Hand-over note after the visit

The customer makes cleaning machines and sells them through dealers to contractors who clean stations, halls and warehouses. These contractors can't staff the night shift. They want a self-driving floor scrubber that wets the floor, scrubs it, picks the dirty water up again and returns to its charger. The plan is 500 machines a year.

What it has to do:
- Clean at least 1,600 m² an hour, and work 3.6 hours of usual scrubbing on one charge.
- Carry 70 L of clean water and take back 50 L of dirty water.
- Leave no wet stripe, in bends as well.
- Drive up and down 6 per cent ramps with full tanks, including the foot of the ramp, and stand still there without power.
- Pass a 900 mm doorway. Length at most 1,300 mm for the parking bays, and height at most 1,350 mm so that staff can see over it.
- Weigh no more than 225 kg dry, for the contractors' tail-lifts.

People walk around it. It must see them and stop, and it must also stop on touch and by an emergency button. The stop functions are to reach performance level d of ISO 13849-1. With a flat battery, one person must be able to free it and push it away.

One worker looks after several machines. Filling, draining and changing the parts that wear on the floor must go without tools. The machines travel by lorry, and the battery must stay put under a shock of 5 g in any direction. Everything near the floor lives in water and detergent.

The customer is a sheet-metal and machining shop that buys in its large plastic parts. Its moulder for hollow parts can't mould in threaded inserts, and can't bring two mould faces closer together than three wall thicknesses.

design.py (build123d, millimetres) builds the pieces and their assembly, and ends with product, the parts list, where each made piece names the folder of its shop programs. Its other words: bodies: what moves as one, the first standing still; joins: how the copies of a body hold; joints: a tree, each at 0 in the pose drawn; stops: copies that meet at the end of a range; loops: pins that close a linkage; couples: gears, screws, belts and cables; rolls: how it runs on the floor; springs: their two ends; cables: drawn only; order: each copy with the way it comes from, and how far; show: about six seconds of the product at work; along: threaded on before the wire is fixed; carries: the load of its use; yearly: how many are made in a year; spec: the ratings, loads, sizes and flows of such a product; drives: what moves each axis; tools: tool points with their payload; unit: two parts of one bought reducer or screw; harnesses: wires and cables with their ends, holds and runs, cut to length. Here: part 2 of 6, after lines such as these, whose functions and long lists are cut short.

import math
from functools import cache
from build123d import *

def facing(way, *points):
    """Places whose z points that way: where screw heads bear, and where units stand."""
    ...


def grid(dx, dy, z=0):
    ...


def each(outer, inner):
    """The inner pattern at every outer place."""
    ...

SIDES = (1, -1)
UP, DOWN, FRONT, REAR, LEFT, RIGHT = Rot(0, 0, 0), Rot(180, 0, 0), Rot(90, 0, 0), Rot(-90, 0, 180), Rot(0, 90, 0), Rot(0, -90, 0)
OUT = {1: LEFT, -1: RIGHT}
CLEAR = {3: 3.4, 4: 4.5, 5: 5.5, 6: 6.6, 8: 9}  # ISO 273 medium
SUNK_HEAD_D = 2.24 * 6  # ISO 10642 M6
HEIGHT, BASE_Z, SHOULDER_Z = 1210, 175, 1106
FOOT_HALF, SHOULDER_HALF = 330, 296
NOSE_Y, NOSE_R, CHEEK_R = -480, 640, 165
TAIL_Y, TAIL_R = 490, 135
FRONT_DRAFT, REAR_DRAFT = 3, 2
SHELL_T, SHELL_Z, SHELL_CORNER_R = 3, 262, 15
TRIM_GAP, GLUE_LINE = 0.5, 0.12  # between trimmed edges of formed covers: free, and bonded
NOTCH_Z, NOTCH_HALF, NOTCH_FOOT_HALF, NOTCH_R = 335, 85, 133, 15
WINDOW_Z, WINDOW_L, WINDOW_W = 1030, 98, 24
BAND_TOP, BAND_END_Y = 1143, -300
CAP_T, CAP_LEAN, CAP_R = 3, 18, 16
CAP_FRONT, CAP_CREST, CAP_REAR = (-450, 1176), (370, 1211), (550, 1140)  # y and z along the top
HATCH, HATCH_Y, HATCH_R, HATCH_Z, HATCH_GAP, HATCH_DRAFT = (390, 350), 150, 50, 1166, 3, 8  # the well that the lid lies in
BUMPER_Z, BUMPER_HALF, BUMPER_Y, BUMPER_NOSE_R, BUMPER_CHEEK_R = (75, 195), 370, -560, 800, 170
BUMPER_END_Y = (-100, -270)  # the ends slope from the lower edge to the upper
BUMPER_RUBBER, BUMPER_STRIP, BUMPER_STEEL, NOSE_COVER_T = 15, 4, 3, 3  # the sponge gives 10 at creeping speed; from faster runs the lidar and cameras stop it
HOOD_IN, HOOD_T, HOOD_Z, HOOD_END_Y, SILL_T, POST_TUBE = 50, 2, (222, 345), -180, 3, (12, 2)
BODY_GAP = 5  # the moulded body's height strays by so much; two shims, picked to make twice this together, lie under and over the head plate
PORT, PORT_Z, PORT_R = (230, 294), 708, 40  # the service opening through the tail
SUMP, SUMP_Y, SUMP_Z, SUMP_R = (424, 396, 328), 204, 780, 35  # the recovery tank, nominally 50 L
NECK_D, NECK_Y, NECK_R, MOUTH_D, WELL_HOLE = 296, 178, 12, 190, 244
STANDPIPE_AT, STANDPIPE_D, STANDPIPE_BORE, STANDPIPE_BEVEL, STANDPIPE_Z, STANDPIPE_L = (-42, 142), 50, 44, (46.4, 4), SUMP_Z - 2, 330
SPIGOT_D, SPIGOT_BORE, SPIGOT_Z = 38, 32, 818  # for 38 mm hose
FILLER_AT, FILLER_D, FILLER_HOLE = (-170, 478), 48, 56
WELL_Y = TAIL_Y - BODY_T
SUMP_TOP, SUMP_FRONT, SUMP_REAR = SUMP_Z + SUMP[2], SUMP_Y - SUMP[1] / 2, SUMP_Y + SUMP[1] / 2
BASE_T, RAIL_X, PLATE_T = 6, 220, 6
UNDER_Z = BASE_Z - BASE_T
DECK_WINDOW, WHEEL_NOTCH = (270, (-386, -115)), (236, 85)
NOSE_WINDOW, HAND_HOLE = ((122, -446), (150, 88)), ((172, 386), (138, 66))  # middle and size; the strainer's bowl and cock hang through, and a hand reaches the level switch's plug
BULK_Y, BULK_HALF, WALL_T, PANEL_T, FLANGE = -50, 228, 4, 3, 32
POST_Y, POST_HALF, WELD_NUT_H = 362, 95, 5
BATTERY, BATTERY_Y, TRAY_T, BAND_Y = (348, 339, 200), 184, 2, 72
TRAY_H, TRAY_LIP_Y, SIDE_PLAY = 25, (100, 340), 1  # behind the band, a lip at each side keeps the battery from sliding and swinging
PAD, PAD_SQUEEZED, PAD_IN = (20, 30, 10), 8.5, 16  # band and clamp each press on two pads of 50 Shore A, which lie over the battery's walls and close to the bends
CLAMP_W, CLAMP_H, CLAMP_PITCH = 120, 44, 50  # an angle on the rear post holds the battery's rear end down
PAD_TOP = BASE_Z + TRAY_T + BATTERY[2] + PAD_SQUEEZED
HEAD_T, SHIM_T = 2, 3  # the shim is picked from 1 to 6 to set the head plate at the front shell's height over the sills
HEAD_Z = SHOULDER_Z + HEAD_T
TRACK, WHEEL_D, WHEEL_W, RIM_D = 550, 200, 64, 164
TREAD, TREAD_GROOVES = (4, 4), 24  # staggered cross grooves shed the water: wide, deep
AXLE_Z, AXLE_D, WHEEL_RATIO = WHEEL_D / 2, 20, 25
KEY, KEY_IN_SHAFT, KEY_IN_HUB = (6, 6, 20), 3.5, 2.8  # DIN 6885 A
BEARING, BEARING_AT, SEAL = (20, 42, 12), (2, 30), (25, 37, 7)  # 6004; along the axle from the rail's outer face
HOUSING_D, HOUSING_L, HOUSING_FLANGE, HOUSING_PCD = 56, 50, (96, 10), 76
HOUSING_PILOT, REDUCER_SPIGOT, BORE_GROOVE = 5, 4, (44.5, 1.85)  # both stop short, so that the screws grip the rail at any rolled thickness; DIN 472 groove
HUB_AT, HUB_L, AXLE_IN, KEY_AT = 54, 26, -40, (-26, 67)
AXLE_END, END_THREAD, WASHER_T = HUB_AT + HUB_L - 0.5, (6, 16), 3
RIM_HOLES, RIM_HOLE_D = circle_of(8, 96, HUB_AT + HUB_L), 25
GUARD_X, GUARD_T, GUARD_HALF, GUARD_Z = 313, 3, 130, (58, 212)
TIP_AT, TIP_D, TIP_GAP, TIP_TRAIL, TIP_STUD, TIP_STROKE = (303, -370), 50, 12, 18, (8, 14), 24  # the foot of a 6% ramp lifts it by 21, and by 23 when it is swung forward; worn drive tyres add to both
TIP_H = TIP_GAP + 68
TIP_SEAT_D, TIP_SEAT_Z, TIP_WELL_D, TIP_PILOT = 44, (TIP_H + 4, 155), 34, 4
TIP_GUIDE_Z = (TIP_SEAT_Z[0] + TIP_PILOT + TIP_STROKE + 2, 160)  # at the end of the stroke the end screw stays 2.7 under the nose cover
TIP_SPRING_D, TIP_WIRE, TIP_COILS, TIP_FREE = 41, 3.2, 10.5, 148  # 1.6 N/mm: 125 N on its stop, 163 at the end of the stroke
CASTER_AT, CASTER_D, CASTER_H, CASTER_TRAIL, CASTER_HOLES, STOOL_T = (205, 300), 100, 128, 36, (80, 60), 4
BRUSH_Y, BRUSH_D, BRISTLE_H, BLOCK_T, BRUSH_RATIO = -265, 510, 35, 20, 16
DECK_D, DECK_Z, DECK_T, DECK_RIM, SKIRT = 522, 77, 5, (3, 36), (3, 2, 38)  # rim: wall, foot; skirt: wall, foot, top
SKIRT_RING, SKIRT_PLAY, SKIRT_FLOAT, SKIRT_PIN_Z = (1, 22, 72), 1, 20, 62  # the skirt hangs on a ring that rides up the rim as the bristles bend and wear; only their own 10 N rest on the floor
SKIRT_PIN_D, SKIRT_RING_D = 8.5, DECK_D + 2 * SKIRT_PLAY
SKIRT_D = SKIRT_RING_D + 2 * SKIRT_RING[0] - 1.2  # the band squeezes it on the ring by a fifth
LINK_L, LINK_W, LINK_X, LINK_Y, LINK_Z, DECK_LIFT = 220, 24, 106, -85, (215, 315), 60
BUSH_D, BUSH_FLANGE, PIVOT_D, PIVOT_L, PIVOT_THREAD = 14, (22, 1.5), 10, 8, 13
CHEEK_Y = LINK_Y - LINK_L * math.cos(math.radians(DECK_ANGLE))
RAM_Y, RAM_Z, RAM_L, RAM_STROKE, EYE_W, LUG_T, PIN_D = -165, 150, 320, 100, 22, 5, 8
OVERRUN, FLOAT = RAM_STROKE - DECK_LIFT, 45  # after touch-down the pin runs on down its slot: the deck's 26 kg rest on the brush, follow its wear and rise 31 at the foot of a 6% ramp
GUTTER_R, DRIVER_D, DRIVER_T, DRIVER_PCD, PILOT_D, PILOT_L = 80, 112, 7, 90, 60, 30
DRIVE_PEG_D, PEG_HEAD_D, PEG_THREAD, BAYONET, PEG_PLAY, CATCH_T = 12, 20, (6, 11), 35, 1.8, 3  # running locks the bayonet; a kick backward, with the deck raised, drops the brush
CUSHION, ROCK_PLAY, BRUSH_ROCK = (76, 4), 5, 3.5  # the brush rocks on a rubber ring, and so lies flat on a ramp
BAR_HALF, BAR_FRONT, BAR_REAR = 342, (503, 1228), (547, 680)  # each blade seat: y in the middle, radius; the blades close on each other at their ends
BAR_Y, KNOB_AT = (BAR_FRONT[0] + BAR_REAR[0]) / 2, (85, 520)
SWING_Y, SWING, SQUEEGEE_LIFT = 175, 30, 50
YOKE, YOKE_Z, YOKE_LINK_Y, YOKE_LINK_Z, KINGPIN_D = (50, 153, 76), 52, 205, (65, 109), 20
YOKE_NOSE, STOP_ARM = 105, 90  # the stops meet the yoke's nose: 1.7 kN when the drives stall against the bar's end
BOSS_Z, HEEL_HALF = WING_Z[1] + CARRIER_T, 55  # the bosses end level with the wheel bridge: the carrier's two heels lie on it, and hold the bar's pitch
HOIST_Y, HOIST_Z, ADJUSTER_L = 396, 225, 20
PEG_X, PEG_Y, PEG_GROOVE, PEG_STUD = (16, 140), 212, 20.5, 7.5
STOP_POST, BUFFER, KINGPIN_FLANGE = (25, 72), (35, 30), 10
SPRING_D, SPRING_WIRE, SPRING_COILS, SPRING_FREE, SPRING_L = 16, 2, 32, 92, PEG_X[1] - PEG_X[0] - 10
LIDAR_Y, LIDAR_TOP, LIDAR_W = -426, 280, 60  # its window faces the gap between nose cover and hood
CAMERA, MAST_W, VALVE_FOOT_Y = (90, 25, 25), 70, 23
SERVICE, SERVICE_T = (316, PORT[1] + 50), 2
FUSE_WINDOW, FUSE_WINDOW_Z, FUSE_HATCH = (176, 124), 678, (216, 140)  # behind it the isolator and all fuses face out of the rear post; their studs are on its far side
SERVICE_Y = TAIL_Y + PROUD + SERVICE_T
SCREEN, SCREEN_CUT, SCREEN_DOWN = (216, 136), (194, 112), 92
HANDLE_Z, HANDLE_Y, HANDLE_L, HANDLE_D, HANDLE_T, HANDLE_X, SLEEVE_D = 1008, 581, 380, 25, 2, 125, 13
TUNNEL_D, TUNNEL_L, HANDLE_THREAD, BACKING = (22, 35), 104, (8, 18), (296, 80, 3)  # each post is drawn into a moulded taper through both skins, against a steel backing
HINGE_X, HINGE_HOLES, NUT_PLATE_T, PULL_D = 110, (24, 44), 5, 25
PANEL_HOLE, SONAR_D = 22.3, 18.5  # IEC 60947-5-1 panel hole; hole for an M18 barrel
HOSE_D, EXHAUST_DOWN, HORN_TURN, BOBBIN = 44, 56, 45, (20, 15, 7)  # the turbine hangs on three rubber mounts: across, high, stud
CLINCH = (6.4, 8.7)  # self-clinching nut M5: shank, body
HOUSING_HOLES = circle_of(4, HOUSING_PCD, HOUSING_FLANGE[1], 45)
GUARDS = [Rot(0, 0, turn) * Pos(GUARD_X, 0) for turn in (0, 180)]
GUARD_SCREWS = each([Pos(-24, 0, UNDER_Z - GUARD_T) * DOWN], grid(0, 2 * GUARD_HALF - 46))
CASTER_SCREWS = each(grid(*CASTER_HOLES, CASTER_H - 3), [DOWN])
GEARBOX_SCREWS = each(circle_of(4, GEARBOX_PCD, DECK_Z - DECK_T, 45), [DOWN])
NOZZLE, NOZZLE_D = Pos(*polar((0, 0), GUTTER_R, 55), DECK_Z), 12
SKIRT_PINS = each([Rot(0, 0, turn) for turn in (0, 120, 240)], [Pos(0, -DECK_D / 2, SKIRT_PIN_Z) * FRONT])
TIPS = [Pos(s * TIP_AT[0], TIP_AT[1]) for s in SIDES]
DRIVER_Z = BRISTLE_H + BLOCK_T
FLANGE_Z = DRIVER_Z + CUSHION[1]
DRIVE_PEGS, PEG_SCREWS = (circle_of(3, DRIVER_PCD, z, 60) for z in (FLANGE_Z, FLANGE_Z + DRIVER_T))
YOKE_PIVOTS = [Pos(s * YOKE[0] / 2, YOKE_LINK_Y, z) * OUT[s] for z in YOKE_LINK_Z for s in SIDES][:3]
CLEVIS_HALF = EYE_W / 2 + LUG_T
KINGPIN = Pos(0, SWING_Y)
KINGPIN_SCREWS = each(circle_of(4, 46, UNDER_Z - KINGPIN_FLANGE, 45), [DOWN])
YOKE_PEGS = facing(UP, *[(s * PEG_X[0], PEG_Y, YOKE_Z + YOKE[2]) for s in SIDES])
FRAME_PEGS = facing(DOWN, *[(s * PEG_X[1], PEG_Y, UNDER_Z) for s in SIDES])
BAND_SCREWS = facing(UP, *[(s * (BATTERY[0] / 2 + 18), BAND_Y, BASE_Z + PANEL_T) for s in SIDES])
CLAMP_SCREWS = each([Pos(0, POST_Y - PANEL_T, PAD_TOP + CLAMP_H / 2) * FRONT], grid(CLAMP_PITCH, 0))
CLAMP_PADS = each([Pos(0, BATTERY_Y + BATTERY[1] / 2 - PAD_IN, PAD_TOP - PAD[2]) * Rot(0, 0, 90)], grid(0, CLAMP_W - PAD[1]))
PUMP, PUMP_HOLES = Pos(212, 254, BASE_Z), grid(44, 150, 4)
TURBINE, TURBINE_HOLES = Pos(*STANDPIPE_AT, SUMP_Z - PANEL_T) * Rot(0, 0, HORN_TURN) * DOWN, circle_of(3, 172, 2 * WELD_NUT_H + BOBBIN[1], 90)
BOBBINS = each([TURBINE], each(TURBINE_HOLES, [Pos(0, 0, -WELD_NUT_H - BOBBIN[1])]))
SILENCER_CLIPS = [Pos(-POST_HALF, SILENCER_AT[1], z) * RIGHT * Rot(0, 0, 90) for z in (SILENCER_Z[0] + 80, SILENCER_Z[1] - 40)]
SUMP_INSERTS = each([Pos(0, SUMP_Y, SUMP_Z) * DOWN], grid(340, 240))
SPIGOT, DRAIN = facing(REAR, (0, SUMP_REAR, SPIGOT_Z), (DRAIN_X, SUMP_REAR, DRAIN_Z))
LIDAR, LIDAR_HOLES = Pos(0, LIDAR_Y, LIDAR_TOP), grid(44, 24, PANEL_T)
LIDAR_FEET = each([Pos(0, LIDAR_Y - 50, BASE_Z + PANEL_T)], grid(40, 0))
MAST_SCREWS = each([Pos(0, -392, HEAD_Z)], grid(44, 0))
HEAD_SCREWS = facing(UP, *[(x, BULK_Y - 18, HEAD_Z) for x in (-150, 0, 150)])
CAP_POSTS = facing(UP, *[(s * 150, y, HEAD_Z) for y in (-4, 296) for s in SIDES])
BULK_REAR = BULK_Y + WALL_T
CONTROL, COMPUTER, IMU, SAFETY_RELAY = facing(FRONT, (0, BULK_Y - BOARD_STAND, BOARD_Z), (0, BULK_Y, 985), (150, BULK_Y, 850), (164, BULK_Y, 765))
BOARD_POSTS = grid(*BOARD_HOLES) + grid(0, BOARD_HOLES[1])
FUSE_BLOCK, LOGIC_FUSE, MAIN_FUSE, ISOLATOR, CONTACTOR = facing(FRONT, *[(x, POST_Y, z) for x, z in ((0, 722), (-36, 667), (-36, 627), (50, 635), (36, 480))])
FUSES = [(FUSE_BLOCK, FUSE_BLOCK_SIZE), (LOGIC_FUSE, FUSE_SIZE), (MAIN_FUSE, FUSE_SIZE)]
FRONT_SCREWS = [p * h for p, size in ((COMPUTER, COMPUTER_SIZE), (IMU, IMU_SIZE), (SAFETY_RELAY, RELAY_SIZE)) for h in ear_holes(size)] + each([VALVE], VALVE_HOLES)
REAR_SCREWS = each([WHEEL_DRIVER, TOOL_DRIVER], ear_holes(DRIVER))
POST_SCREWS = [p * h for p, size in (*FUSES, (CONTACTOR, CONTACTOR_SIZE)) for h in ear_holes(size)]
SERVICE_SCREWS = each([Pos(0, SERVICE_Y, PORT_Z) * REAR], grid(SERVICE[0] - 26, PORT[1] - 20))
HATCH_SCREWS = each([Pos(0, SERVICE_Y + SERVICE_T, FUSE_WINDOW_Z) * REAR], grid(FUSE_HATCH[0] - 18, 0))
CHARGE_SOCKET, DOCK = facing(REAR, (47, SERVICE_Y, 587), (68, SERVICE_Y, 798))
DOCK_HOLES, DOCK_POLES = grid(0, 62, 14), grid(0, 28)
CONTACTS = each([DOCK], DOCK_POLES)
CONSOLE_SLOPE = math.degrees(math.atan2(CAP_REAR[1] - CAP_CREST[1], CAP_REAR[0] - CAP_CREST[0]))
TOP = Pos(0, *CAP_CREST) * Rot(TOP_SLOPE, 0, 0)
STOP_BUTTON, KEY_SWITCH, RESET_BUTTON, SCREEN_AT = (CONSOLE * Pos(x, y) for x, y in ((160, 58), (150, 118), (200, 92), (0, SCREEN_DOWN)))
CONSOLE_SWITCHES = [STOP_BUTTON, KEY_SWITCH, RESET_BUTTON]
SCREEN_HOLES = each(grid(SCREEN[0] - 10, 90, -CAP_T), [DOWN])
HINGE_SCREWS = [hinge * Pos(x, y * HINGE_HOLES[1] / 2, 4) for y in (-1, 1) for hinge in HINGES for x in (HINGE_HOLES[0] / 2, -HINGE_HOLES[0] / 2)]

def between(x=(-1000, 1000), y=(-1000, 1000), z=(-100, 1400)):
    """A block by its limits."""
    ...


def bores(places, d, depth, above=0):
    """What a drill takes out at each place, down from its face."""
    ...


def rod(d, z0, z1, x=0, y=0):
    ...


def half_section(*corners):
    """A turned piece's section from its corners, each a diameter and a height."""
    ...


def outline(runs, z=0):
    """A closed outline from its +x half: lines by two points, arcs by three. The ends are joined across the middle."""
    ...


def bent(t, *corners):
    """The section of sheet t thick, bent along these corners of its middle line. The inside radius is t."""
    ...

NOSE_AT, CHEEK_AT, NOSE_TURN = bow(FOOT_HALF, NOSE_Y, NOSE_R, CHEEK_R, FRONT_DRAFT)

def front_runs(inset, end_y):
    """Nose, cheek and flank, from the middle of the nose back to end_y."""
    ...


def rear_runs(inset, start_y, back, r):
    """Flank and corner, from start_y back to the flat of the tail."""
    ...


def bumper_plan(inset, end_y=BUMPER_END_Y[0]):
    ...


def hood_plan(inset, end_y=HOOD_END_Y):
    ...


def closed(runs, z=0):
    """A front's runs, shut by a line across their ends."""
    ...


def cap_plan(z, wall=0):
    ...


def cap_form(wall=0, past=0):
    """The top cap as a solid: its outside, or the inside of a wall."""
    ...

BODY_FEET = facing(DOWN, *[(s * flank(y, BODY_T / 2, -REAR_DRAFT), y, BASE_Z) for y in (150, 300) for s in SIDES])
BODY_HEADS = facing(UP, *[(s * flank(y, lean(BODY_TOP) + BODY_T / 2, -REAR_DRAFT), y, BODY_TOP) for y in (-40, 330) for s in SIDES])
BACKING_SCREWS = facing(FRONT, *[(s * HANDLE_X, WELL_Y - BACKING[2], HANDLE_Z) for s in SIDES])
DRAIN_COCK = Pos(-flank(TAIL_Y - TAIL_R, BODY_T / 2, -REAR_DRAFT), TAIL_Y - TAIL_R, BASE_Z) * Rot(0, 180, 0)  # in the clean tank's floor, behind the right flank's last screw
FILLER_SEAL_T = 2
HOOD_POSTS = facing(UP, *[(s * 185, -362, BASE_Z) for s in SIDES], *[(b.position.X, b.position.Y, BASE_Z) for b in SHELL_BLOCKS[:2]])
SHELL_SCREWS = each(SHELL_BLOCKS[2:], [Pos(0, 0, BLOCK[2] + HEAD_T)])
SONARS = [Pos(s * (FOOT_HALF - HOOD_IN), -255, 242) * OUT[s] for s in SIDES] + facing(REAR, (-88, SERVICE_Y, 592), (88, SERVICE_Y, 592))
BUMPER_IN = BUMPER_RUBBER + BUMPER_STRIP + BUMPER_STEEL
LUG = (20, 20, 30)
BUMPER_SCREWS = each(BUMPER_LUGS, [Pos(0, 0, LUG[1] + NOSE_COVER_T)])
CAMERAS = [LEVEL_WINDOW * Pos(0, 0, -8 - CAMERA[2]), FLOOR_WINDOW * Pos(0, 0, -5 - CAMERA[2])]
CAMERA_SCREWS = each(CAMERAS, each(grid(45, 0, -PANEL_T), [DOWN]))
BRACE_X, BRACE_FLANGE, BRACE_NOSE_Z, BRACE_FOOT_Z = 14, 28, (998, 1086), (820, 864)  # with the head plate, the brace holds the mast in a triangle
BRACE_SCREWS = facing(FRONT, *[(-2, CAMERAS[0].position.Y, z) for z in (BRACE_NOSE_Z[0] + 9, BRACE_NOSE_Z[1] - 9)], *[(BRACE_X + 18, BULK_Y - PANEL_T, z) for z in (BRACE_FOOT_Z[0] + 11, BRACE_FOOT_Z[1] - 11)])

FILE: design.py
def make_top_cap():
    with BuildPart() as cap:
        add(cap_form())
        add(cap_form(CAP_T, 15), mode=Mode.SUBTRACT)
        split(bisect_by=Plane.XY.offset(SHOULDER_Z + TRIM_GAP))  # it stands on its spacers, and its rim clears the shell's blocks
        add(between(y=(NOSE_Y, BAND_END_Y), z=(0, BAND_TOP)), mode=Mode.SUBTRACT)
        with BuildSketch(Plane(SCREEN_AT)):
            RectangleRounded(*SCREEN_CUT, 6)
        extrude(amount=2 * CAP_T, both=True, mode=Mode.SUBTRACT)
        add([rod(WELL_HOLE, HEAD_Z, HEIGHT, 0, NECK_Y), rod(FILLER_HOLE, HEAD_Z + 20, HEIGHT, *FILLER_AT)], mode=Mode.SUBTRACT)
        add(bores(CONSOLE_SWITCHES, PANEL_HOLE, 5, 1) + bores(CAP_POSTS, CLEAR[6], 0, 70) + bores(HINGE_SCREWS[:4], CLEAR[4], 9) + bores(each([SCREEN_AT], SCREEN_HOLES), CLEAR[3], 4, 1), mode=Mode.SUBTRACT)
    return cap.part


def make_filler_seal():
    """It lies on the sloping console and grips the upright neck, so that an overflow runs off outside."""
    stretch = 1 / math.cos(math.radians(CONSOLE_SLOPE))
    with BuildPart() as seal:
        with BuildSketch():
            Ellipse(FILLER_HOLE / 2 + 6, (FILLER_HOLE / 2 + 6) * stretch)
            Ellipse(FILLER_D / 2 - 0.4, (FILLER_D / 2 - 0.4) * stretch, mode=Mode.SUBTRACT)
        extrude(amount=FILLER_SEAL_T)
    return seal.part


def band_form(wall=0, past=0):
    with BuildPart() as form:
        add(Solid.make_loft([cap_plan(z, wall) for z in (SHOULDER_Z - past, BAND_TOP + past)], ruled=True))
        split(bisect_by=Plane.XZ.offset(-BAND_END_Y - past))
    return form.part


def make_light_band():
    with BuildPart() as band:
        add(band_form())
        add(band_form(CAP_T, 15), mode=Mode.SUBTRACT)
        add(between(y=(NOSE_Y, BAND_END_Y - TRIM_GAP), z=(0, BAND_TOP - GLUE_LINE)), mode=Mode.INTERSECT)
    return band.part


def lid_form(wall=0, past=0):
    with BuildPart() as form:
        with BuildSketch(Plane.XY.offset(HATCH_Z - past)):
            inset = wall + HATCH_GAP - past * math.tan(math.radians(FRONT_DRAFT))
            with Locations((0, HATCH_Y)):
                RectangleRounded(HATCH[0] - 2 * inset, HATCH[1] - 2 * inset, HATCH_R - inset)
        extrude(amount=80, taper=FRONT_DRAFT)
        split(bisect_by=Plane(TOP).offset(-wall), keep=Keep.BOTTOM)
        fillet(form.faces().sort_by(Axis.Z)[-1].edges(), 7 - wall)
    return form.part


LID_PULL = TOP * Pos(0, HATCH_Y + HATCH[1] / 2 - 50 - CAP_CREST[0])


def make_lid():
    with BuildPart() as lid:
        add(lid_form())
        add(lid_form(CAP_T, 15), mode=Mode.SUBTRACT)
        split(bisect_by=Plane.XY.offset(HATCH_Z + 0.15))
        add(bores(HINGE_SCREWS[4:], CLEAR[4], 9) + bores([LID_PULL], PULL_D, 5, 1), mode=Mode.SUBTRACT)  # hinge screws, finger hole
    return lid.part


def make_nut_plate():
    with BuildPart() as plate:
        with BuildSketch():
            RectangleRounded(HINGE_HOLES[0] + 24, 14, 3)
            with Locations(*grid(HINGE_HOLES[0], 0)):
                Circle(2, mode=Mode.SUBTRACT)
        extrude(amount=-NUT_PLATE_T)
    return plate.part


def bumper_layer(inset, t):
    with BuildPart() as layer:
        with BuildSketch(Plane.XY.offset(BUMPER_Z[0])):
            add(bumper_plan(inset))
            add(bumper_plan(inset + t), mode=Mode.SUBTRACT)
        extrude(amount=BUMPER_Z[1] - BUMPER_Z[0])
        split(bisect_by=Plane((0, BUMPER_END_Y[1], BUMPER_Z[1]), z_dir=(0, BUMPER_Z[0] + 12 - BUMPER_Z[1], BUMPER_END_Y[1] - BUMPER_END_Y[0])))
    return layer.part


def make_bumper_rubber():
    return bumper_layer(0, BUMPER_RUBBER)


def make_bumper_switch():
    with BuildPart() as strip:
        add(bumper_layer(BUMPER_RUBBER, BUMPER_STRIP))
        add([place * rod(6, -BUMPER_STEEL - 1, 16) for place in BUMPER_LEADS])
    return strip.part


def make_bumper_carrier():
    with BuildPart() as carrier:
        add(bumper_layer(BUMPER_RUBBER + BUMPER_STRIP, BUMPER_STEEL))
        add(bores(BUMPER_LEADS, 9, 5, 1), mode=Mode.SUBTRACT)
    return carrier.part


BUMPER_LEADS = [Pos(s * (BUMPER_HALF - BUMPER_IN), -335, 184) * OUT[-s] for s in SIDES]


def make_bumper_lug():
    with BuildPart() as lug:
        with BuildSketch(Plane.YZ):
            with Locations((0, LUG[1] / 2)):
                Rectangle(LUG[0], LUG[1])
        extrude(amount=LUG[2] / 2, both=True)
        add(rod(CLEAR[6], 0, LUG[1]), mode=Mode.SUBTRACT)
    return lug.part


def make_nose_cover():
    with BuildPart() as cover:
        with BuildSketch(Plane.XY.offset(BUMPER_Z[1])):
            add(bumper_plan(BUMPER_RUBBER, BUMPER_END_Y[1]))  # set back, so that the sponge meets a wall first
            add(hood_plan(12), mode=Mode.SUBTRACT)
            with Locations((0, LIDAR_Y)):
                RectangleRounded(LIDAR_W, LIDAR_W, 25, mode=Mode.SUBTRACT)
        extrude(amount=NOSE_COVER_T)
        add(bores(BUMPER_SCREWS, CLEAR[6], 5), mode=Mode.SUBTRACT)
    return cover.part


def make_hood():
    with BuildPart() as hood:
        with BuildSketch(Plane.XY.offset(HOOD_Z[0])):
            add(hood_plan(0))
            add(hood_plan(HOOD_T), mode=Mode.SUBTRACT)
        extrude(amount=HOOD_Z[1] - HOOD_Z[0])
        add([Pos(NOSE_AT) * Rot(0, 0, s * 15) * between(x=sorted((0, s * FOOT_HALF)), z=(SHELL_Z, HEIGHT)) for s in SIDES], mode=Mode.SUBTRACT)  # leaves a tongue behind the notch
        add(between(x=(-LIDAR_W / 2 - 6, LIDAR_W / 2 + 6), z=(0, LIDAR_TOP + 10)), mode=Mode.SUBTRACT)
        add(bores(SONARS[:2], SONAR_D, 5, 1), mode=Mode.SUBTRACT)
    return hood.part


def make_sill():
    """The left one; turned over it is the right."""
    with BuildPart() as sill:
        with BuildSketch():
            add(closed(front_runs(SHELL_T + 3, HOOD_END_Y)))
            add(hood_plan(48), mode=Mode.SUBTRACT)
            split(bisect_by=Plane.YZ.offset(NOTCH_FOOT_HALF + 26))
            with Locations(*[(p.position.X, p.position.Y) for p in HOOD_POSTS]):
                Circle(CLEAR[6] / 2, mode=Mode.SUBTRACT)
        extrude(amount=SILL_T / 2, both=True)
    return sill.part


def make_hood_post():
    with BuildPart() as post:
        with BuildSketch():
            Circle(POST_TUBE[0] / 2)
            Circle(POST_TUBE[0] / 2 - POST_TUBE[1], mode=Mode.SUBTRACT)
        extrude(amount=SHELL_Z - BASE_Z)
    return post.part


def make_handle():
    with BuildPart() as bar:
        with BuildSketch(Plane.YZ):
            Circle(HANDLE_D / 2)
            Circle(HANDLE_D / 2 - HANDLE_T, mode=Mode.SUBTRACT)
        extrude(amount=HANDLE_L / 2, both=True)
        posts = facing(REAR, *[(s * HANDLE_X, 0, 0) for s in SIDES])
        add(bores(posts, CLEAR[8], 0, HANDLE_D) + bores(posts, SLEEVE_D, HANDLE_D), mode=Mode.SUBTRACT)
    return bar.part


HANDLE_OUT, SLEEVE_TIP = HANDLE_Y - WELL_Y, math.sqrt((HANDLE_D - 2 * HANDLE_T) ** 2 - (SLEEVE_D - 0.3) ** 2) / 2


def make_handle_post():
    """Its taper bears in both skins of the tank. Its sleeve reaches through the handle to the far wall, so that the screw cannot crush the tube."""
    long, tip, sleeve = HANDLE_OUT - HANDLE_D / 2, HANDLE_OUT + SLEEVE_TIP, SLEEVE_D - 0.3
    with BuildPart() as post:
        revolve(half_section((0, 0), (TUNNEL_D[0], 0), (TUNNEL_D[1], TUNNEL_L), (TUNNEL_D[1], TUNNEL_L + 16), (HANDLE_D - 3, long), (sleeve, long), (sleeve, tip), (0, tip)), Axis.Z)
        add(tapped_blind([Pos(0, 0, tip), DOWN], *HANDLE_THREAD), mode=Mode.SUBTRACT)
    return post.part


def make_handle_backing():
    with BuildPart() as backing:
        with BuildSketch(Plane.XZ.offset(-WELL_Y)), Locations((0, HANDLE_Z)):
            RectangleRounded(*BACKING[:2], 12)
        extrude(amount=BACKING[2])
        add(bores(BACKING_SCREWS, CLEAR[8], BACKING[2]), mode=Mode.SUBTRACT)
    return backing.part


def make_service_panel():
    with BuildPart() as panel:
        with BuildSketch(Plane.XZ.offset(-SERVICE_Y)):
            with Locations((0, PORT_Z)):
                RectangleRounded(*SERVICE, 24)
            with Locations((0, FUSE_WINDOW_Z)):
                RectangleRounded(*FUSE_WINDOW, 12, mode=Mode.SUBTRACT)
            with Locations((0, SPIGOT_Z - 22)):  # the panel comes off over the tank's elbow
                RectangleRounded(SPIGOT_D + 6, 88, 6, mode=Mode.SUBTRACT)
        extrude(amount=SERVICE_T)
        add(bores([DRAIN], HOSE_D + 2, 0, 100) + bores([CHARGE_SOCKET], PANEL_HOLE, 5) + bores(SONARS[2:], SONAR_D, 5) + bores(HATCH_SCREWS, CLINCH[0], 5), mode=Mode.SUBTRACT)
        add(bores(SERVICE_SCREWS, CLEAR[6], 5) + bores(each([DOCK], DOCK_HOLES), CLEAR[4], 20) + bores(CONTACTS, 16, 5), mode=Mode.SUBTRACT)
    return panel.part


def make_fuse_hatch():
    with BuildPart() as hatch:
        with BuildSketch(Plane.XZ.offset(-SERVICE_Y)), Locations((0, FUSE_WINDOW_Z)):
            RectangleRounded(*FUSE_HATCH, 12)
            with Locations((0, -30)), GridLocations(80, 12, 2, 4):  # vents for the turbine's cooling air
                SlotOverall(60, 6, mode=Mode.SUBTRACT)
        extrude(amount=-SERVICE_T)
        add(bores(HATCH_SCREWS, CLEAR[5], SERVICE_T), mode=Mode.SUBTRACT)
    return hatch.part


# ======== The welded frame, and the plates and brackets screwed to it
def tie_place(name):
    _, at, out, along, _ = TIES[name]
    return Plane(at, along, out).location


def tie_slots(piece):
    """Two slots at each cable tie, which leave a bridge for it."""
    places = [tie_place(name) for name, (on, *_) in TIES.items() if on == piece and name not in MOUNTED_TIES]
    return [p * between((-3.5, 3.5), (y - 2.5, y + 2.5), (-BASE_T - 1, 1)) for p in places for y in (-6, 6)]


def make_base_plate():
    with BuildPart() as base:
        with BuildSketch(Plane.XY.offset(UNDER_Z)):
            add(bumper_plan(BUMPER_IN + 0.5, BUMPER_END_Y[1]))
            rear = rear_runs(12, BUMPER_END_Y[1], TAIL_Y - 22, TAIL_R - 12)
            add(Face(outline([rear[0][:1], *rear])))
            with Locations(*[(s * (WHEEL_NOTCH[0] + 100), 0) for s in SIDES]):
                RectangleRounded(200, 2 * WHEEL_NOTCH[1], 10, mode=Mode.SUBTRACT)
            with Locations((0, sum(DECK_WINDOW[1]) / 2)):
                RectangleRounded(DECK_WINDOW[0], DECK_WINDOW[1][1] - DECK_WINDOW[1][0], 15, mode=Mode.SUBTRACT)
            with Locations((0, HOIST_Y)):
                SlotOverall(130, 44, mode=Mode.SUBTRACT)
            for (x, y), size in (NOSE_WINDOW, HAND_HOLE):
                with Locations((x, y), (-x, y)):
                    RectangleRounded(*size, 20, mode=Mode.SUBTRACT)
            with Locations(*TIPS):
                Circle(TIP_WELL_D / 2, mode=Mode.SUBTRACT)
            with Locations((DRAIN_COCK.position.X, DRAIN_COCK.position.Y + 60)):  # open to the rear: the cock slides off with the body
                SlotCenterToCenter(120, 38, rotation=90, mode=Mode.SUBTRACT)
        extrude(amount=BASE_T)
        tapped = each([KINGPIN], KINGPIN_SCREWS) + FRAME_PEGS + BAND_SCREWS + BUMPER_SCREWS
        add(bores(tapped, 6, 30, 10) + bores(each([PUMP], PUMP_HOLES) + LIDAR_FEET + each(GUARDS, GUARD_SCREWS), 5, 15) + bores(BODY_FEET + HOOD_POSTS, CLEAR[6], 10, 10), mode=Mode.SUBTRACT)
        add(bores(GROMMETS["Base plate"], GROMMET_D, 10) + tie_slots("Base plate"), mode=Mode.SUBTRACT)
    return base.part


def make_rail():
    with BuildPart() as rail:
        with BuildSketch(Plane.YZ) as side:
            Polygon((-480, UNDER_Z), (-480, 150), (-105, 142), (-58, 46), (58, 46), (72, 152), (245, 152), (245, UNDER_Z), align=None)
            fillet(side.vertices().filter_by_position(Axis.Y, 0, 160), 8)
            with Locations((0, AXLE_Z)):
                Circle(HOUSING_D / 2 + 0.15, mode=Mode.SUBTRACT)
                with PolarLocations(HOUSING_PCD / 2, 4, 45):
                    Circle(CLEAR[8] / 2, mode=Mode.SUBTRACT)
        extrude(amount=PLATE_T / 2, both=True)
    return rail.part


def make_bulkhead():
    x, y, top = BULK_HALF - WALL_T / 2, BULK_Y + WALL_T / 2, SHOULDER_Z - SHIM_T - WALL_T / 2
    with BuildPart() as wall:
        with BuildSketch(Plane.XY.offset(BASE_Z)):
            add(bent(WALL_T, (-x, y + FLANGE), (-x, y), (x, y), (x, y + FLANGE)))
        extrude(amount=top - BASE_Z - 16)
        with BuildSketch(Plane.YZ):
            add(bent(WALL_T, (y, top - 20), (y, top), (y - FLANGE, top)))
        extrude(amount=BULK_HALF - 40, both=True)
        add(bores(FRONT_SCREWS + REAR_SCREWS, 4, 10) + bores(each([CONTROL], BOARD_POSTS), 3, 20) + bores(HEAD_SCREWS, 8, 10) + bores(BRACE_SCREWS[2:], 5, 10), mode=Mode.SUBTRACT)
        add(bores(GROMMETS["Bulkhead"], GROMMET_D, 10) + tie_slots("Bulkhead"), mode=Mode.SUBTRACT)
    return wall.part


def make_head_shim():
    with BuildPart() as shim:
        with BuildSketch(Plane.XY.offset(SHOULDER_Z)), Locations((0, HEAD_SCREWS[0].position.Y)):
            RectangleRounded(2 * BULK_HALF - 100, 24, 4)
        extrude(amount=-SHIM_T)
        add(bores(HEAD_SCREWS, CLEAR[6], 10), mode=Mode.SUBTRACT)
    return shim.part


def make_body_shim():
    return ring(24, CLEAR[6], BODY_GAP)


def make_rear_post():
    x, y = POST_HALF - WALL_T / 2, POST_Y + WALL_T / 2
    with BuildPart() as post:
        with BuildSketch(Plane.XY.offset(BASE_Z)):
            add(bent(WALL_T, (-x, y + FLANGE), (-x, y), (x, y), (x, y + FLANGE)))
        extrude(amount=SUMP_Z - PANEL_T - BASE_Z)
        add([place * fuse_lid(size, 0.5) for place, size in FUSES] + bores([ISOLATOR], PANEL_HOLE, WALL_T), mode=Mode.SUBTRACT)
        add(bores(POST_SCREWS, 4, 10) + bores(SILENCER_CLIPS, 6, WALL_T) + bores(CLAMP_SCREWS, 8, 10) + tie_slots("Rear post"), mode=Mode.SUBTRACT)
    return post.part


def make_anti_tip_leg():
    """The guide of a sprung caster. Its head is welded under the base plate, and seats the spring."""
    (low, high), bore = TIP_GUIDE_Z, KINGPIN_D + 4
    return turned((bore + 1, low), (30, low), (32, low + 1), (32, TIP_SEAT_Z[1]), (TIP_SEAT_D, TIP_SEAT_Z[1]), (TIP_SEAT_D, UNDER_Z), (TIP_WELL_D, UNDER_Z), (TIP_WELL_D, high), (bore + 1, high), (bore, high - 0.5), (bore, low + 0.5))


def make_tip_plunger():
    seat, top = TIP_SEAT_Z[0], TIP_GUIDE_Z[1] + 2
    with BuildPart() as plunger:
        revolve(half_section((0, TIP_H), (TIP_SEAT_D - 1, TIP_H), (TIP_SEAT_D, TIP_H + 0.5), (TIP_SEAT_D, seat), (33.5, seat), (33.5, seat + TIP_PILOT - 1), (31.5, seat + TIP_PILOT),
                             (KINGPIN_D, seat + TIP_PILOT), (KINGPIN_D, top - 1), (KINGPIN_D - 2, top), (0, top)), Axis.Z)
        add(tapped_blind([Pos(0, 0, top)], *END_THREAD) + tapped_blind([Pos(0, 0, TIP_H) * DOWN], TIP_STUD[0], TIP_STUD[1] + 2), mode=Mode.SUBTRACT)
    return plunger.part


def make_tip_spring():
    return ring(TIP_SPRING_D, TIP_SPRING_D - 2 * TIP_WIRE, TIP_SEAT_Z[1] - TIP_SEAT_Z[0])


def make_stop_post():
    with BuildPart() as post:
        with BuildSketch():
            Circle(STOP_POST[0] / 2)
        extrude(amount=STOP_POST[1])
    return post.part


def make_shelf():
    x, z = SUMP[0] / 2 + 5, SUMP_Z - PANEL_T / 2
    with BuildPart() as shelf:
        with BuildSketch(Plane.XZ.offset(-BULK_REAR)):
            add(bent(PANEL_T, (-x, z + FLANGE), (-x, z), (x, z), (x, z + FLANGE)))
        extrude(amount=BULK_REAR - SUMP_REAR + 18)
        add(bores([TURBINE], STANDPIPE_D + 12, 5) + bores(BOBBINS, 8, 10) + bores(SUMP_INSERTS, CLEAR[6], 0, 5), mode=Mode.SUBTRACT)
        add(tie_slots("Shelf"), mode=Mode.SUBTRACT)
    return shelf.part


def make_link_tower():
    with BuildPart() as tower:
        with BuildSketch(Plane.YZ) as side:
            Polygon((BULK_Y, BASE_Z), (BULK_Y, LINK_Z[1] + 40), (LINK_Y - 16, LINK_Z[1] + 16), (LINK_Y - 24, BASE_Z), align=None)
            fillet(side.vertices().sort_by(Axis.Y)[2], 10)
            with Locations(*[(LINK_Y, z) for z in LINK_Z]):
                Circle(4, mode=Mode.SUBTRACT)
        extrude(amount=PLATE_T / 2, both=True)
    return tower.part


def clevis_lug(reach, foot, slot=0, rise=0):
    """A lug with its eye at the origin and its foot at y = reach."""
    with BuildPart() as lug:
        with BuildSketch(Plane.YZ) as side:
            Polygon((reach, rise - foot / 2), (reach, rise + foot / 2), (-14, 14), (-14, -14), align=None)
            fillet(side.vertices().group_by(Axis.X)[0], 10)
            with Locations((slot / 2, 0)):
                if slot:
                    SlotCenterToCenter(slot, PIN_D + 0.3, mode=Mode.SUBTRACT)
                else:
                    Circle((PIN_D + 0.3) / 2, mode=Mode.SUBTRACT)
        extrude(amount=LUG_T / 2, both=True)
    return lug.part


def make_actuator_lug():
    return clevis_lug(BULK_Y - RAM_Y, 120, rise=15)


def make_hoist_lug():
    return clevis_lug(HOIST_Y - POST_Y - WALL_T, 36)

def make_caster_stool():
    x, z = CASTER_HOLES[0] / 2 + 22, CASTER_H + STOOL_T / 2
    with BuildPart() as stool:
        with BuildSketch(Plane.XZ):
            add(bent(STOOL_T, (-x, UNDER_Z), (-x, z), (x, z), (x, UNDER_Z)))
        extrude(amount=CASTER_HOLES[1] / 2 + 14, both=True)
        add(bores(CASTER_SCREWS, CLEAR[8], 10), mode=Mode.SUBTRACT)
    return stool.part


def make_battery_tray():
    x, y, z = BATTERY[0] / 2 + SIDE_PLAY + TRAY_T / 2, BATTERY[1] / 2 + 3.5, TRAY_T / 2
    with BuildPart() as tray:
        with BuildSketch(Plane.YZ):
            add(bent(TRAY_T, (-y, TRAY_H), (-y, z), (y, z), (y, TRAY_H)))
        extrude(amount=BATTERY[0] / 2 - 6, both=True)
        with BuildSketch(Plane.XZ.offset(BATTERY_Y - TRAY_LIP_Y[1])):
            add(bent(TRAY_T, (-x, TRAY_H), (-x, z), (x, z), (x, TRAY_H)))
        extrude(amount=TRAY_LIP_Y[1] - TRAY_LIP_Y[0])
        with BuildSketch():
            with GridLocations(290, 260, 2, 2):  # plug welds
                Circle(8)
            with Locations(*[(TIES[name][1][0], TIES[name][1][1] - BATTERY_Y) for name in ("under 1", "under 2")]):  # room for two cable ties
                Circle(12)
            with Locations((0, 0)):  # and for the tips of the screws and pegs below
                RectangleRounded(2 * PEG_X[1] + 16, 80, 8)
        extrude(amount=TRAY_T, mode=Mode.SUBTRACT)
    return tray.part


def make_battery_band():
    x, low, high = BATTERY[0] / 2 + SIDE_PLAY + PANEL_T / 2, BASE_Z + PANEL_T / 2, PAD_TOP + PANEL_T / 2
    with BuildPart() as band:
        with BuildSketch(Plane.XZ.offset(-BAND_Y)):
            add(bent(PANEL_T, (-x - 27, low), (-x, low), (-x, high), (x, high), (x, low), (x + 27, low)))
        extrude(amount=PAD[1] / 2, both=True)
        add(bores(BAND_SCREWS, CLEAR[6], 5), mode=Mode.SUBTRACT)
    return band.part


def make_battery_clamp():
    """It goes on with its toe tilted up by the pads; the screws draw it flat against the post, and so press the toe down."""
    y, z = POST_Y - PANEL_T / 2, PAD_TOP + PANEL_T / 2
    with BuildPart() as clamp:
        with BuildSketch(Plane.YZ):
            add(bent(PANEL_T, (CLAMP_PADS[0].position.Y - PAD[0] / 2, z), (y, z), (y, PAD_TOP + CLAMP_H)))
        extrude(amount=CLAMP_W / 2, both=True)
        fillet(clamp.edges().group_by(SortBy.LENGTH)[0], 2)
        add(bores(CLAMP_SCREWS, CLEAR[6], 5), mode=Mode.SUBTRACT)
    return clamp.part


def make_battery_pad():
    with BuildPart() as pad:
        with BuildSketch():
            Rectangle(*PAD[:2])
        extrude(amount=PAD[2])
    return pad.part


def make_head_plate():
    with BuildPart() as plate:
        with BuildSketch(Plane.XY.offset(SHOULDER_Z)):
            add(Pos(0, 0, -SHOULDER_Z) * Face(cap_plan(SHOULDER_Z, CAP_T + 2)))
            with Locations((0, SUMP_Y)):
                RectangleRounded(SUMP[0] + 6, SUMP[1] + 6, SUMP_R, mode=Mode.SUBTRACT)
            with Locations((0, -255)):  # lets warm air up, and a hand down to the cameras
                RectangleRounded(300, 150, 30, mode=Mode.SUBTRACT)
            with Locations((FILLER_AT[0], FILLER_AT[1] + 50)):  # the filler passes as the body slides off
                SlotCenterToCenter(100, FILLER_D + 18, rotation=90, mode=Mode.SUBTRACT)
        extrude(amount=HEAD_T)
        add(bores(BODY_HEADS + HEAD_SCREWS + SHELL_SCREWS + MAST_SCREWS + CAP_POSTS[:2], CLEAR[6], 5, 10), mode=Mode.SUBTRACT)
        add(bores(GROMMETS["Head plate"], GROMMET_D, 10) + tie_slots("Head plate"), mode=Mode.SUBTRACT)
    return plate.part


def make_camera_mast():
    y, top = CAMERAS[0].position.Y + PANEL_T / 2, SHOULDER_Z - PANEL_T / 2
    knee, toe = ((CAMERAS[1] * Pos(0, along, -PANEL_T / 2)).position for along in (24, -14))
    with BuildPart() as mast:
        with BuildSketch(Plane.YZ):
            add(bent(PANEL_T, (y + 40, top), (y, top), (y, WINDOW_Z - 40), (knee.Y, knee.Z), (toe.Y, toe.Z)))
        extrude(amount=MAST_W / 2, both=True)
        add(bores(MAST_SCREWS, 8, 8) + bores(CAMERA_SCREWS, CLEAR[3], 4, 1) + bores(BRACE_SCREWS[:2], CLEAR[5], PANEL_T), mode=Mode.SUBTRACT)
    return mast.part


def make_mast_brace():
    t = PANEL_T
    nose, foot = CAMERAS[0].position.Y + 1.5 * t, BULK_Y - t / 2
    with BuildPart() as brace:
        with BuildSketch(Plane.YZ.offset(BRACE_X)):
            Polygon((nose + 14, BRACE_NOSE_Z[0]), *[(foot - 14, z) for z in BRACE_FOOT_Z], (nose + 14, BRACE_NOSE_Z[1]), align=None)
        extrude(amount=t / 2, both=True)
        for y, s, (low, high) in ((nose, 1, BRACE_NOSE_Z), (foot, -1, BRACE_FOOT_Z)):
            with BuildSketch(Plane.XY.offset(low)):
                add(bent(t, (BRACE_X, y + 14 * s), (BRACE_X, y), (BRACE_X - s * BRACE_FLANGE, y)))
            extrude(amount=high - low)
        with BuildSketch(*map(Plane, BRACE_SCREWS[2:])):  # slots follow the head shim
            SlotCenterToCenter(5, CLEAR[5], rotation=90)
        extrude(amount=-t, mode=Mode.SUBTRACT)
        add(bores(BRACE_SCREWS[:2], 5, 2 * t), mode=Mode.SUBTRACT)
    return brace.part


def make_lidar_bracket():
    y, low, high = LIDAR_Y + LIDAR_W / 2 + 6, BASE_Z + PANEL_T / 2, LIDAR_TOP + PANEL_T / 2
    with BuildPart() as bracket:
        with BuildSketch(Plane.YZ):
            add(bent(PANEL_T, (LIDAR_Y - 62, low), (y, low), (y, high), (LIDAR_Y - 22, high)))
        extrude(amount=LIDAR_W / 2, both=True)
        add(bores(LIDAR_FEET, CLEAR[5], 5) + bores(each([LIDAR], LIDAR_HOLES), CLEAR[3], 5), mode=Mode.SUBTRACT)
    return bracket.part


# ======== Wheel drive. z runs outward along the axle from the rail's outer face
def keyway(z0, z1):
    """DIN 6885 keyway of a hub on a 20 mm shaft."""
    return between((0, AXLE_D / 2 + KEY_IN_HUB), (-KEY[0] / 2, KEY[0] / 2), (z0, z1))


def key_at(z):
    return Pos(AXLE_D / 2 - KEY_IN_SHAFT, 0, z) * LEFT


def make_key():
    with BuildPart() as key:
        with BuildSketch():
            SlotOverall(KEY[2], KEY[0])
        extrude(amount=KEY[1])
    return key.part


def make_bearing_housing():
    seat, shoulder, (flange_d, flange_t) = BEARING[1], BEARING_AT[1] + BEARING[2], HOUSING_FLANGE
    with BuildPart() as housing:
        revolve(half_section((seat + 1, -HOUSING_PILOT), (HOUSING_D - 1, -HOUSING_PILOT), (HOUSING_D, 0.5 - HOUSING_PILOT), (HOUSING_D, 0), (flange_d - 1, 0), (flange_d, 0.5), (flange_d, flange_t - 0.5), (flange_d - 1, flange_t),
                             (HOUSING_D, flange_t), (HOUSING_D, HOUSING_L - 1), (HOUSING_D - 2, HOUSING_L), (SEAL[1] + 1, HOUSING_L), (SEAL[1], HOUSING_L - 1), (SEAL[1], shoulder), (seat, shoulder), (seat, 1 - HOUSING_PILOT)), Axis.Z)
        add(rod(BORE_GROOVE[0], BEARING_AT[0] - BORE_GROOVE[1], BEARING_AT[0]), mode=Mode.SUBTRACT)
        add(bores(HOUSING_HOLES, CLEAR[8], flange_t), mode=Mode.SUBTRACT)
    return housing.part


def make_bearing_spacer():
    with BuildPart() as spacer:
        with BuildSketch(Plane.XY.offset(BEARING_AT[0] + BEARING[2])):
            Circle(BEARING[1] / 2 - 0.1)
            Circle(SEAL[1] / 2, mode=Mode.SUBTRACT)
        extrude(amount=BEARING_AT[1] - BEARING_AT[0] - BEARING[2])
    return spacer.part


def make_axle():
    collar, end, groove = BEARING_AT[1] + BEARING[2], AXLE_END, BEARING_AT[0]
    with BuildPart() as axle:
        revolve(half_section((0, AXLE_IN), (AXLE_D - 2, AXLE_IN), (AXLE_D, AXLE_IN + 1), (AXLE_D, groove - 1.3), (AXLE_D - 1, groove - 1.3), (AXLE_D - 1, groove), (AXLE_D, groove),  # DIN 471 groove
                             (AXLE_D, collar), (SEAL[0], collar), (SEAL[0], HUB_AT - 1), (SEAL[0] - 1, HUB_AT), (AXLE_D, HUB_AT), (AXLE_D, end - 0.5), (AXLE_D - 1, end), (0, end)), Axis.Z)
        add([key_at(z) * make_key() for z in KEY_AT], mode=Mode.SUBTRACT)
        add(tapped_blind([Pos(0, 0, end)], *END_THREAD), mode=Mode.SUBTRACT)
    return axle.part


def tapped_blind(places, d, depth):
    """A blind thread, and the core hole that goes on under it."""
    pitch = {5: 0.8, 6: 1, 8: 1.2}[d]
    return bores(places, d, depth, 1) + bores(places, d - pitch, depth + 3 * pitch)


RIM_Z = TRACK / 2 - RAIL_X - WHEEL_W / 2


def make_wheel_rim():
    inside, outer, hub_end = RIM_D - 12, RIM_Z + WHEEL_W, HUB_AT + HUB_L
    with BuildPart() as rim:
        revolve(half_section((AXLE_D + 1, HUB_AT), (inside, HUB_AT), (inside, RIM_Z + 1), (inside + 2, RIM_Z), (RIM_D, RIM_Z), (RIM_D, outer), (inside, outer), (inside - 14, hub_end), (AXLE_D, hub_end), (AXLE_D, HUB_AT + 0.5)), Axis.Z)
        add(keyway(HUB_AT, hub_end), mode=Mode.SUBTRACT)
        add(bores(RIM_HOLES, RIM_HOLE_D, HUB_L), mode=Mode.SUBTRACT)
    return rim.part


def make_tyre():
    with BuildPart() as tyre:
        with BuildSketch(Plane.XY.offset(RIM_Z)):
            Circle(WHEEL_D / 2)
            Circle(RIM_D / 2, mode=Mode.SUBTRACT)
        extrude(amount=WHEEL_W)
        fillet(tyre.edges().filter_by(GeomType.CIRCLE).group_by(SortBy.RADIUS)[-1], 6)
        for z, start in ((RIM_Z, 0), (RIM_Z + WHEEL_W, 180 / TREAD_GROOVES)):
            with BuildSketch(Plane.XY.offset(z)), PolarLocations(WHEEL_D / 2, TREAD_GROOVES, start):
                SlotOverall(2 * TREAD[1], TREAD[0])
            extrude(amount=WHEEL_W / 2 - 3, both=True, mode=Mode.SUBTRACT)
    return tyre.part


def make_wheel_guard():
    """A plate outside the wheel, with mud flaps fore and aft and two tabs under the base plate."""
    t, ledge, neck = GUARD_T, UNDER_Z - 2 * GUARD_T, WHEEL_NOTCH[1] - 9
    half = [(GUARD_HALF, GUARD_Z[0]), (GUARD_HALF, ledge), (neck, ledge), (neck, BASE_Z + 1), (neck - 30, GUARD_Z[1])]
    flanges = [(half[0], (GUARD_HALF, ledge - 10), 70), ((GUARD_HALF - 3, ledge), (GUARD_HALF - 44, ledge), 40), ([(a + b) / 2 for a, b in zip(*half[3:])], half[4], 70)]
    with BuildPart() as guard:
        with BuildSketch(Plane.YZ):
            Polygon(*half, (0, GUARD_Z[1]), (0, GUARD_Z[0]), align=None)
        extrude(amount=t / 2, both=True)
        for a, b, reach in flanges:
            along = Vector(0, *b) - Vector(0, *a)
            with BuildSketch(Plane((0, *a), (0, along.Z, -along.Y), along)):
                add(bent(t, (-1, 0), (1.5 * t, 0), (1.5 * t, reach)))
            extrude(amount=along.length)
        mirror(about=Plane.XZ)
        add(bores(GUARD_SCREWS, CLEAR[5], t), mode=Mode.SUBTRACT)
    return guard.part


def make_end_washer():
    with BuildPart() as washer:
        with BuildSketch():
            Circle(16)
            Circle(CLEAR[6] / 2, mode=Mode.SUBTRACT)
        extrude(amount=WASHER_T)
    return washer.part


# ======== Scrub deck, about the brush's axis
def make_deck_plate():
    with BuildPart() as plate:
        with BuildSketch(Plane.XY.offset(DECK_Z)):
            Circle(DECK_D / 2)
            Circle(25.15, mode=Mode.SUBTRACT)  # the gearbox's pilot
        extrude(amount=-DECK_T)
        add(bores(GEARBOX_SCREWS, CLEAR[8], DECK_T) + bores([NOZZLE], NOZZLE_D + 0.5, DECK_T), mode=Mode.SUBTRACT)
    return plate.part


def hoop(d, t, z0, z1):
    """A strip rolled round a diameter d, its ends meeting at the rear."""
    with BuildPart() as ring:
        with BuildSketch(Plane.YZ.rotated((0, 0, 0.1))):
            Polygon((d / 2, z0), (d / 2 + t, z0), (d / 2 + t, z1), (d / 2, z1), align=None)
        revolve(axis=Axis.Z, revolution_arc=359.8)
    return ring.part


def rim_hoop():
    return hoop(DECK_D - 2 * DECK_RIM[0], *DECK_RIM, DECK_Z - DECK_T)


def make_deck_rim():
    with BuildPart() as rim:
        add(rim_hoop())
        add(bores(SKIRT_PINS, 5, 5, 1), mode=Mode.SUBTRACT)
    return rim.part


def make_skirt_ring():
    """Its slots hang on the heads of three screws in the rim."""
    with BuildPart() as band:
        add(hoop(SKIRT_RING_D, *SKIRT_RING))
        with BuildSketch(*map(Plane, SKIRT_PINS)), Locations((0, -SKIRT_FLOAT / 2)):
            SlotOverall(SKIRT_FLOAT + SKIRT_PIN_D, SKIRT_PIN_D + 0.6, rotation=90)
        extrude(amount=5, mode=Mode.SUBTRACT)
    return band.part


def make_splash_skirt():
    return hoop(SKIRT_D, *SKIRT)


def make_skirt_band():
    """Its over-centre lever is opened and shut by hand."""
    d = SKIRT_D + 2 * SKIRT[0]
    with BuildPart() as band:
        add(ring(d + 1.6, d, 12))
        with Locations((d / 2 + 3.3, 0, 6)):
            Box(6, 20, 12)
        with Locations((d / 2 + 7.3, 14, 6)):
            Box(3, 60, 12)
    return band.part


def make_deck_cheek():
    y, top = CHEEK_Y - BRUSH_Y, LINK_Z[1] - DECK_LIFT / 2 + 16
    with BuildPart() as cheek:
        with BuildSketch(Plane.YZ) as side:
            Polygon((y - 45, DECK_Z), (y + 85, DECK_Z), (y + 16, top), (y - 16, top), align=None)
            fillet(side.vertices().group_by(Axis.Y)[-1], 10)
            with Locations(*[(y, z - DECK_LIFT / 2) for z in LINK_Z]):
                Circle(4, mode=Mode.SUBTRACT)
        extrude(amount=PLATE_T / 2, both=True)
    return cheek.part


def make_deck_lug():
    return clevis_lug(RAM_Z + OVERRUN - DECK_Z, 50, OVERRUN + FLOAT)


def make_link():
    """Four carry the deck, and two the squeegee."""
    with BuildPart() as link:
        with BuildSketch(Plane.XY.offset(BUSH_FLANGE[1] + 0.1)):
            with Locations((LINK_L / 2, 0)):
                SlotCenterToCenter(LINK_L, LINK_W)
            with Locations((0, 0), (LINK_L, 0)):
                Circle(BUSH_D / 2, mode=Mode.SUBTRACT)
        extrude(amount=PLATE_T)
    return link.part


def flanged_bush(bore, d, long, flange_d, flange_t):
    """Pressed into a reamed hole of d and shut in by its flange; once pressed it has 0.1 of play on a pin of bore."""
    with BuildPart() as bush:
        revolve(half_section((bore + 0.2, 0), (flange_d, 0), (flange_d, flange_t), (d + 0.09, flange_t), (d + 0.09, long - 0.5), (d - 0.6, long), (bore + 0.8, long), (bore + 0.2, long - 0.3)), Axis.Z)
    return bush.part


def make_link_bush():
    return flanged_bush(PIVOT_D, BUSH_D, PIVOT_L - 0.2, *BUSH_FLANGE)


def make_clevis_pin():
    grip = 2 * CLEVIS_HALF + 0.5
    with BuildPart() as pin:
        revolve(half_section((0, 3), (13, 3), (14, 2.5), (14, 0), (PIN_D, 0), (PIN_D, -grip), (6, -grip), (6, -grip - 0.8), (PIN_D, -grip - 0.8), (PIN_D, -grip - 3), (PIN_D - 2, -grip - 4), (0, -grip - 4)), Axis.Z)  # DIN 6799 groove
    return pin.part


HUB_Z = (DRIVER_Z - 11, DECK_Z - DECK_T - 2)


def make_brush_hub():
    """Its cone finds a brush that lies 11 aside, and has centred it before the pegs touch."""
    (low, high), tip, top = HUB_Z, FLANGE_Z - PILOT_L, FLANGE_Z + DRIVER_T
    with BuildPart() as hub:
        revolve(half_section((AXLE_D, low), (34, low), (34, tip), (38, tip), (PILOT_D, tip + 13), (PILOT_D, FLANGE_Z), (DRIVER_D - 1, FLANGE_Z), (DRIVER_D, FLANGE_Z + 0.5), (DRIVER_D, top - 0.5), (DRIVER_D - 1, top),
                             (40, top), (40, high), (AXLE_D + 1, high), (AXLE_D, high - 0.5)), Axis.Z)
        add(keyway(low, high), mode=Mode.SUBTRACT)
        with Locations(*PEG_SCREWS):
            CounterSinkHole(CLEAR[6] / 2, SUNK_HEAD_D / 2, DRIVER_T, 90)
    return hub.part


def make_drive_peg():
    """The raised brush hangs on the cones of three heads, which sink into the wider ends of its slots."""
    neck = CUSHION[1] + CATCH_T + ROCK_PLAY - 1
    with BuildPart() as peg:
        revolve(half_section((0, 0), (DRIVE_PEG_D, 0), (DRIVE_PEG_D, -neck), (PEG_HEAD_D, -neck - 3), (PEG_HEAD_D, -neck - 4), (DRIVE_PEG_D, -neck - 7), (0, -neck - 7)), Axis.Z)
        add(tapped_blind([Pos()], *PEG_THREAD), mode=Mode.SUBTRACT)
    return peg.part


def make_brush_cushion():
    return ring(CUSHION[0], PILOT_D, CUSHION[1])


# ======== Squeegee
def make_kingpin():
    low, shoulder, flange = YOKE_Z - 2.2, YOKE_Z + YOKE[2] + 2.2, UNDER_Z - KINGPIN_FLANGE
    with BuildPart() as pin:
        revolve(half_section((0, low), (KINGPIN_D - 2, low), (KINGPIN_D, low + 1), (KINGPIN_D, shoulder), (32, shoulder), (32, flange), (59, flange), (60, flange + 0.5), (60, UNDER_Z), (0, UNDER_Z)), Axis.Z)
        add(bores(KINGPIN_SCREWS, CLEAR[6], KINGPIN_FLANGE) + tapped_blind([Pos(0, 0, low) * DOWN], *END_THREAD), mode=Mode.SUBTRACT)
    return pin.part


def make_yoke():
    with BuildPart() as yoke:
        with Locations((0, SWING_Y - YOKE_NOSE, YOKE_Z)):
            Box(*YOKE, align=(Align.CENTER, Align.MIN, Align.MIN))
        add(rod(KINGPIN_D + 4, 0, UNDER_Z, 0, SWING_Y), mode=Mode.SUBTRACT)
        add(tapped_blind(YOKE_PIVOTS, 8, PIVOT_THREAD + 2) + tapped_blind(YOKE_PEGS, 6, PEG_STUD + 1.5), mode=Mode.SUBTRACT)
    return yoke.part


def make_yoke_bush():
    return flanged_bush(KINGPIN_D, KINGPIN_D + 4, 20, 32, 2)


def make_centring_spring():
    with BuildPart() as spring:
        with BuildSketch():
            Circle(SPRING_D / 2)
            Circle(SPRING_D / 2 - SPRING_WIRE, mode=Mode.SUBTRACT)
        extrude(amount=SPRING_L)
    return spring.part


def crescent(grow, left, right, z, tip=0, front_r=BAR_FRONT[1]):
    """The bar's plan at height z: the space between the two blade seats from x = left to right, grown all round."""
    with BuildSketch(Plane.XY.offset(z)) as plan:
        with Locations((0, BAR_REAR[0] - BAR_REAR[1])):
            Circle(BAR_REAR[1] + grow)
        with Locations(((left + right) / 2, BAR_Y)):
            Rectangle(right - left + 2 * grow, 300, mode=Mode.INTERSECT)
        with Locations((0, BAR_FRONT[0] - front_r)):
            Circle(front_r - grow, mode=Mode.SUBTRACT)
        if tip:
            fillet(plan.vertices(), tip + grow)
    return plan.sketch.face()


STUB = Pos(0, BAR_Y, BOSS_Z)
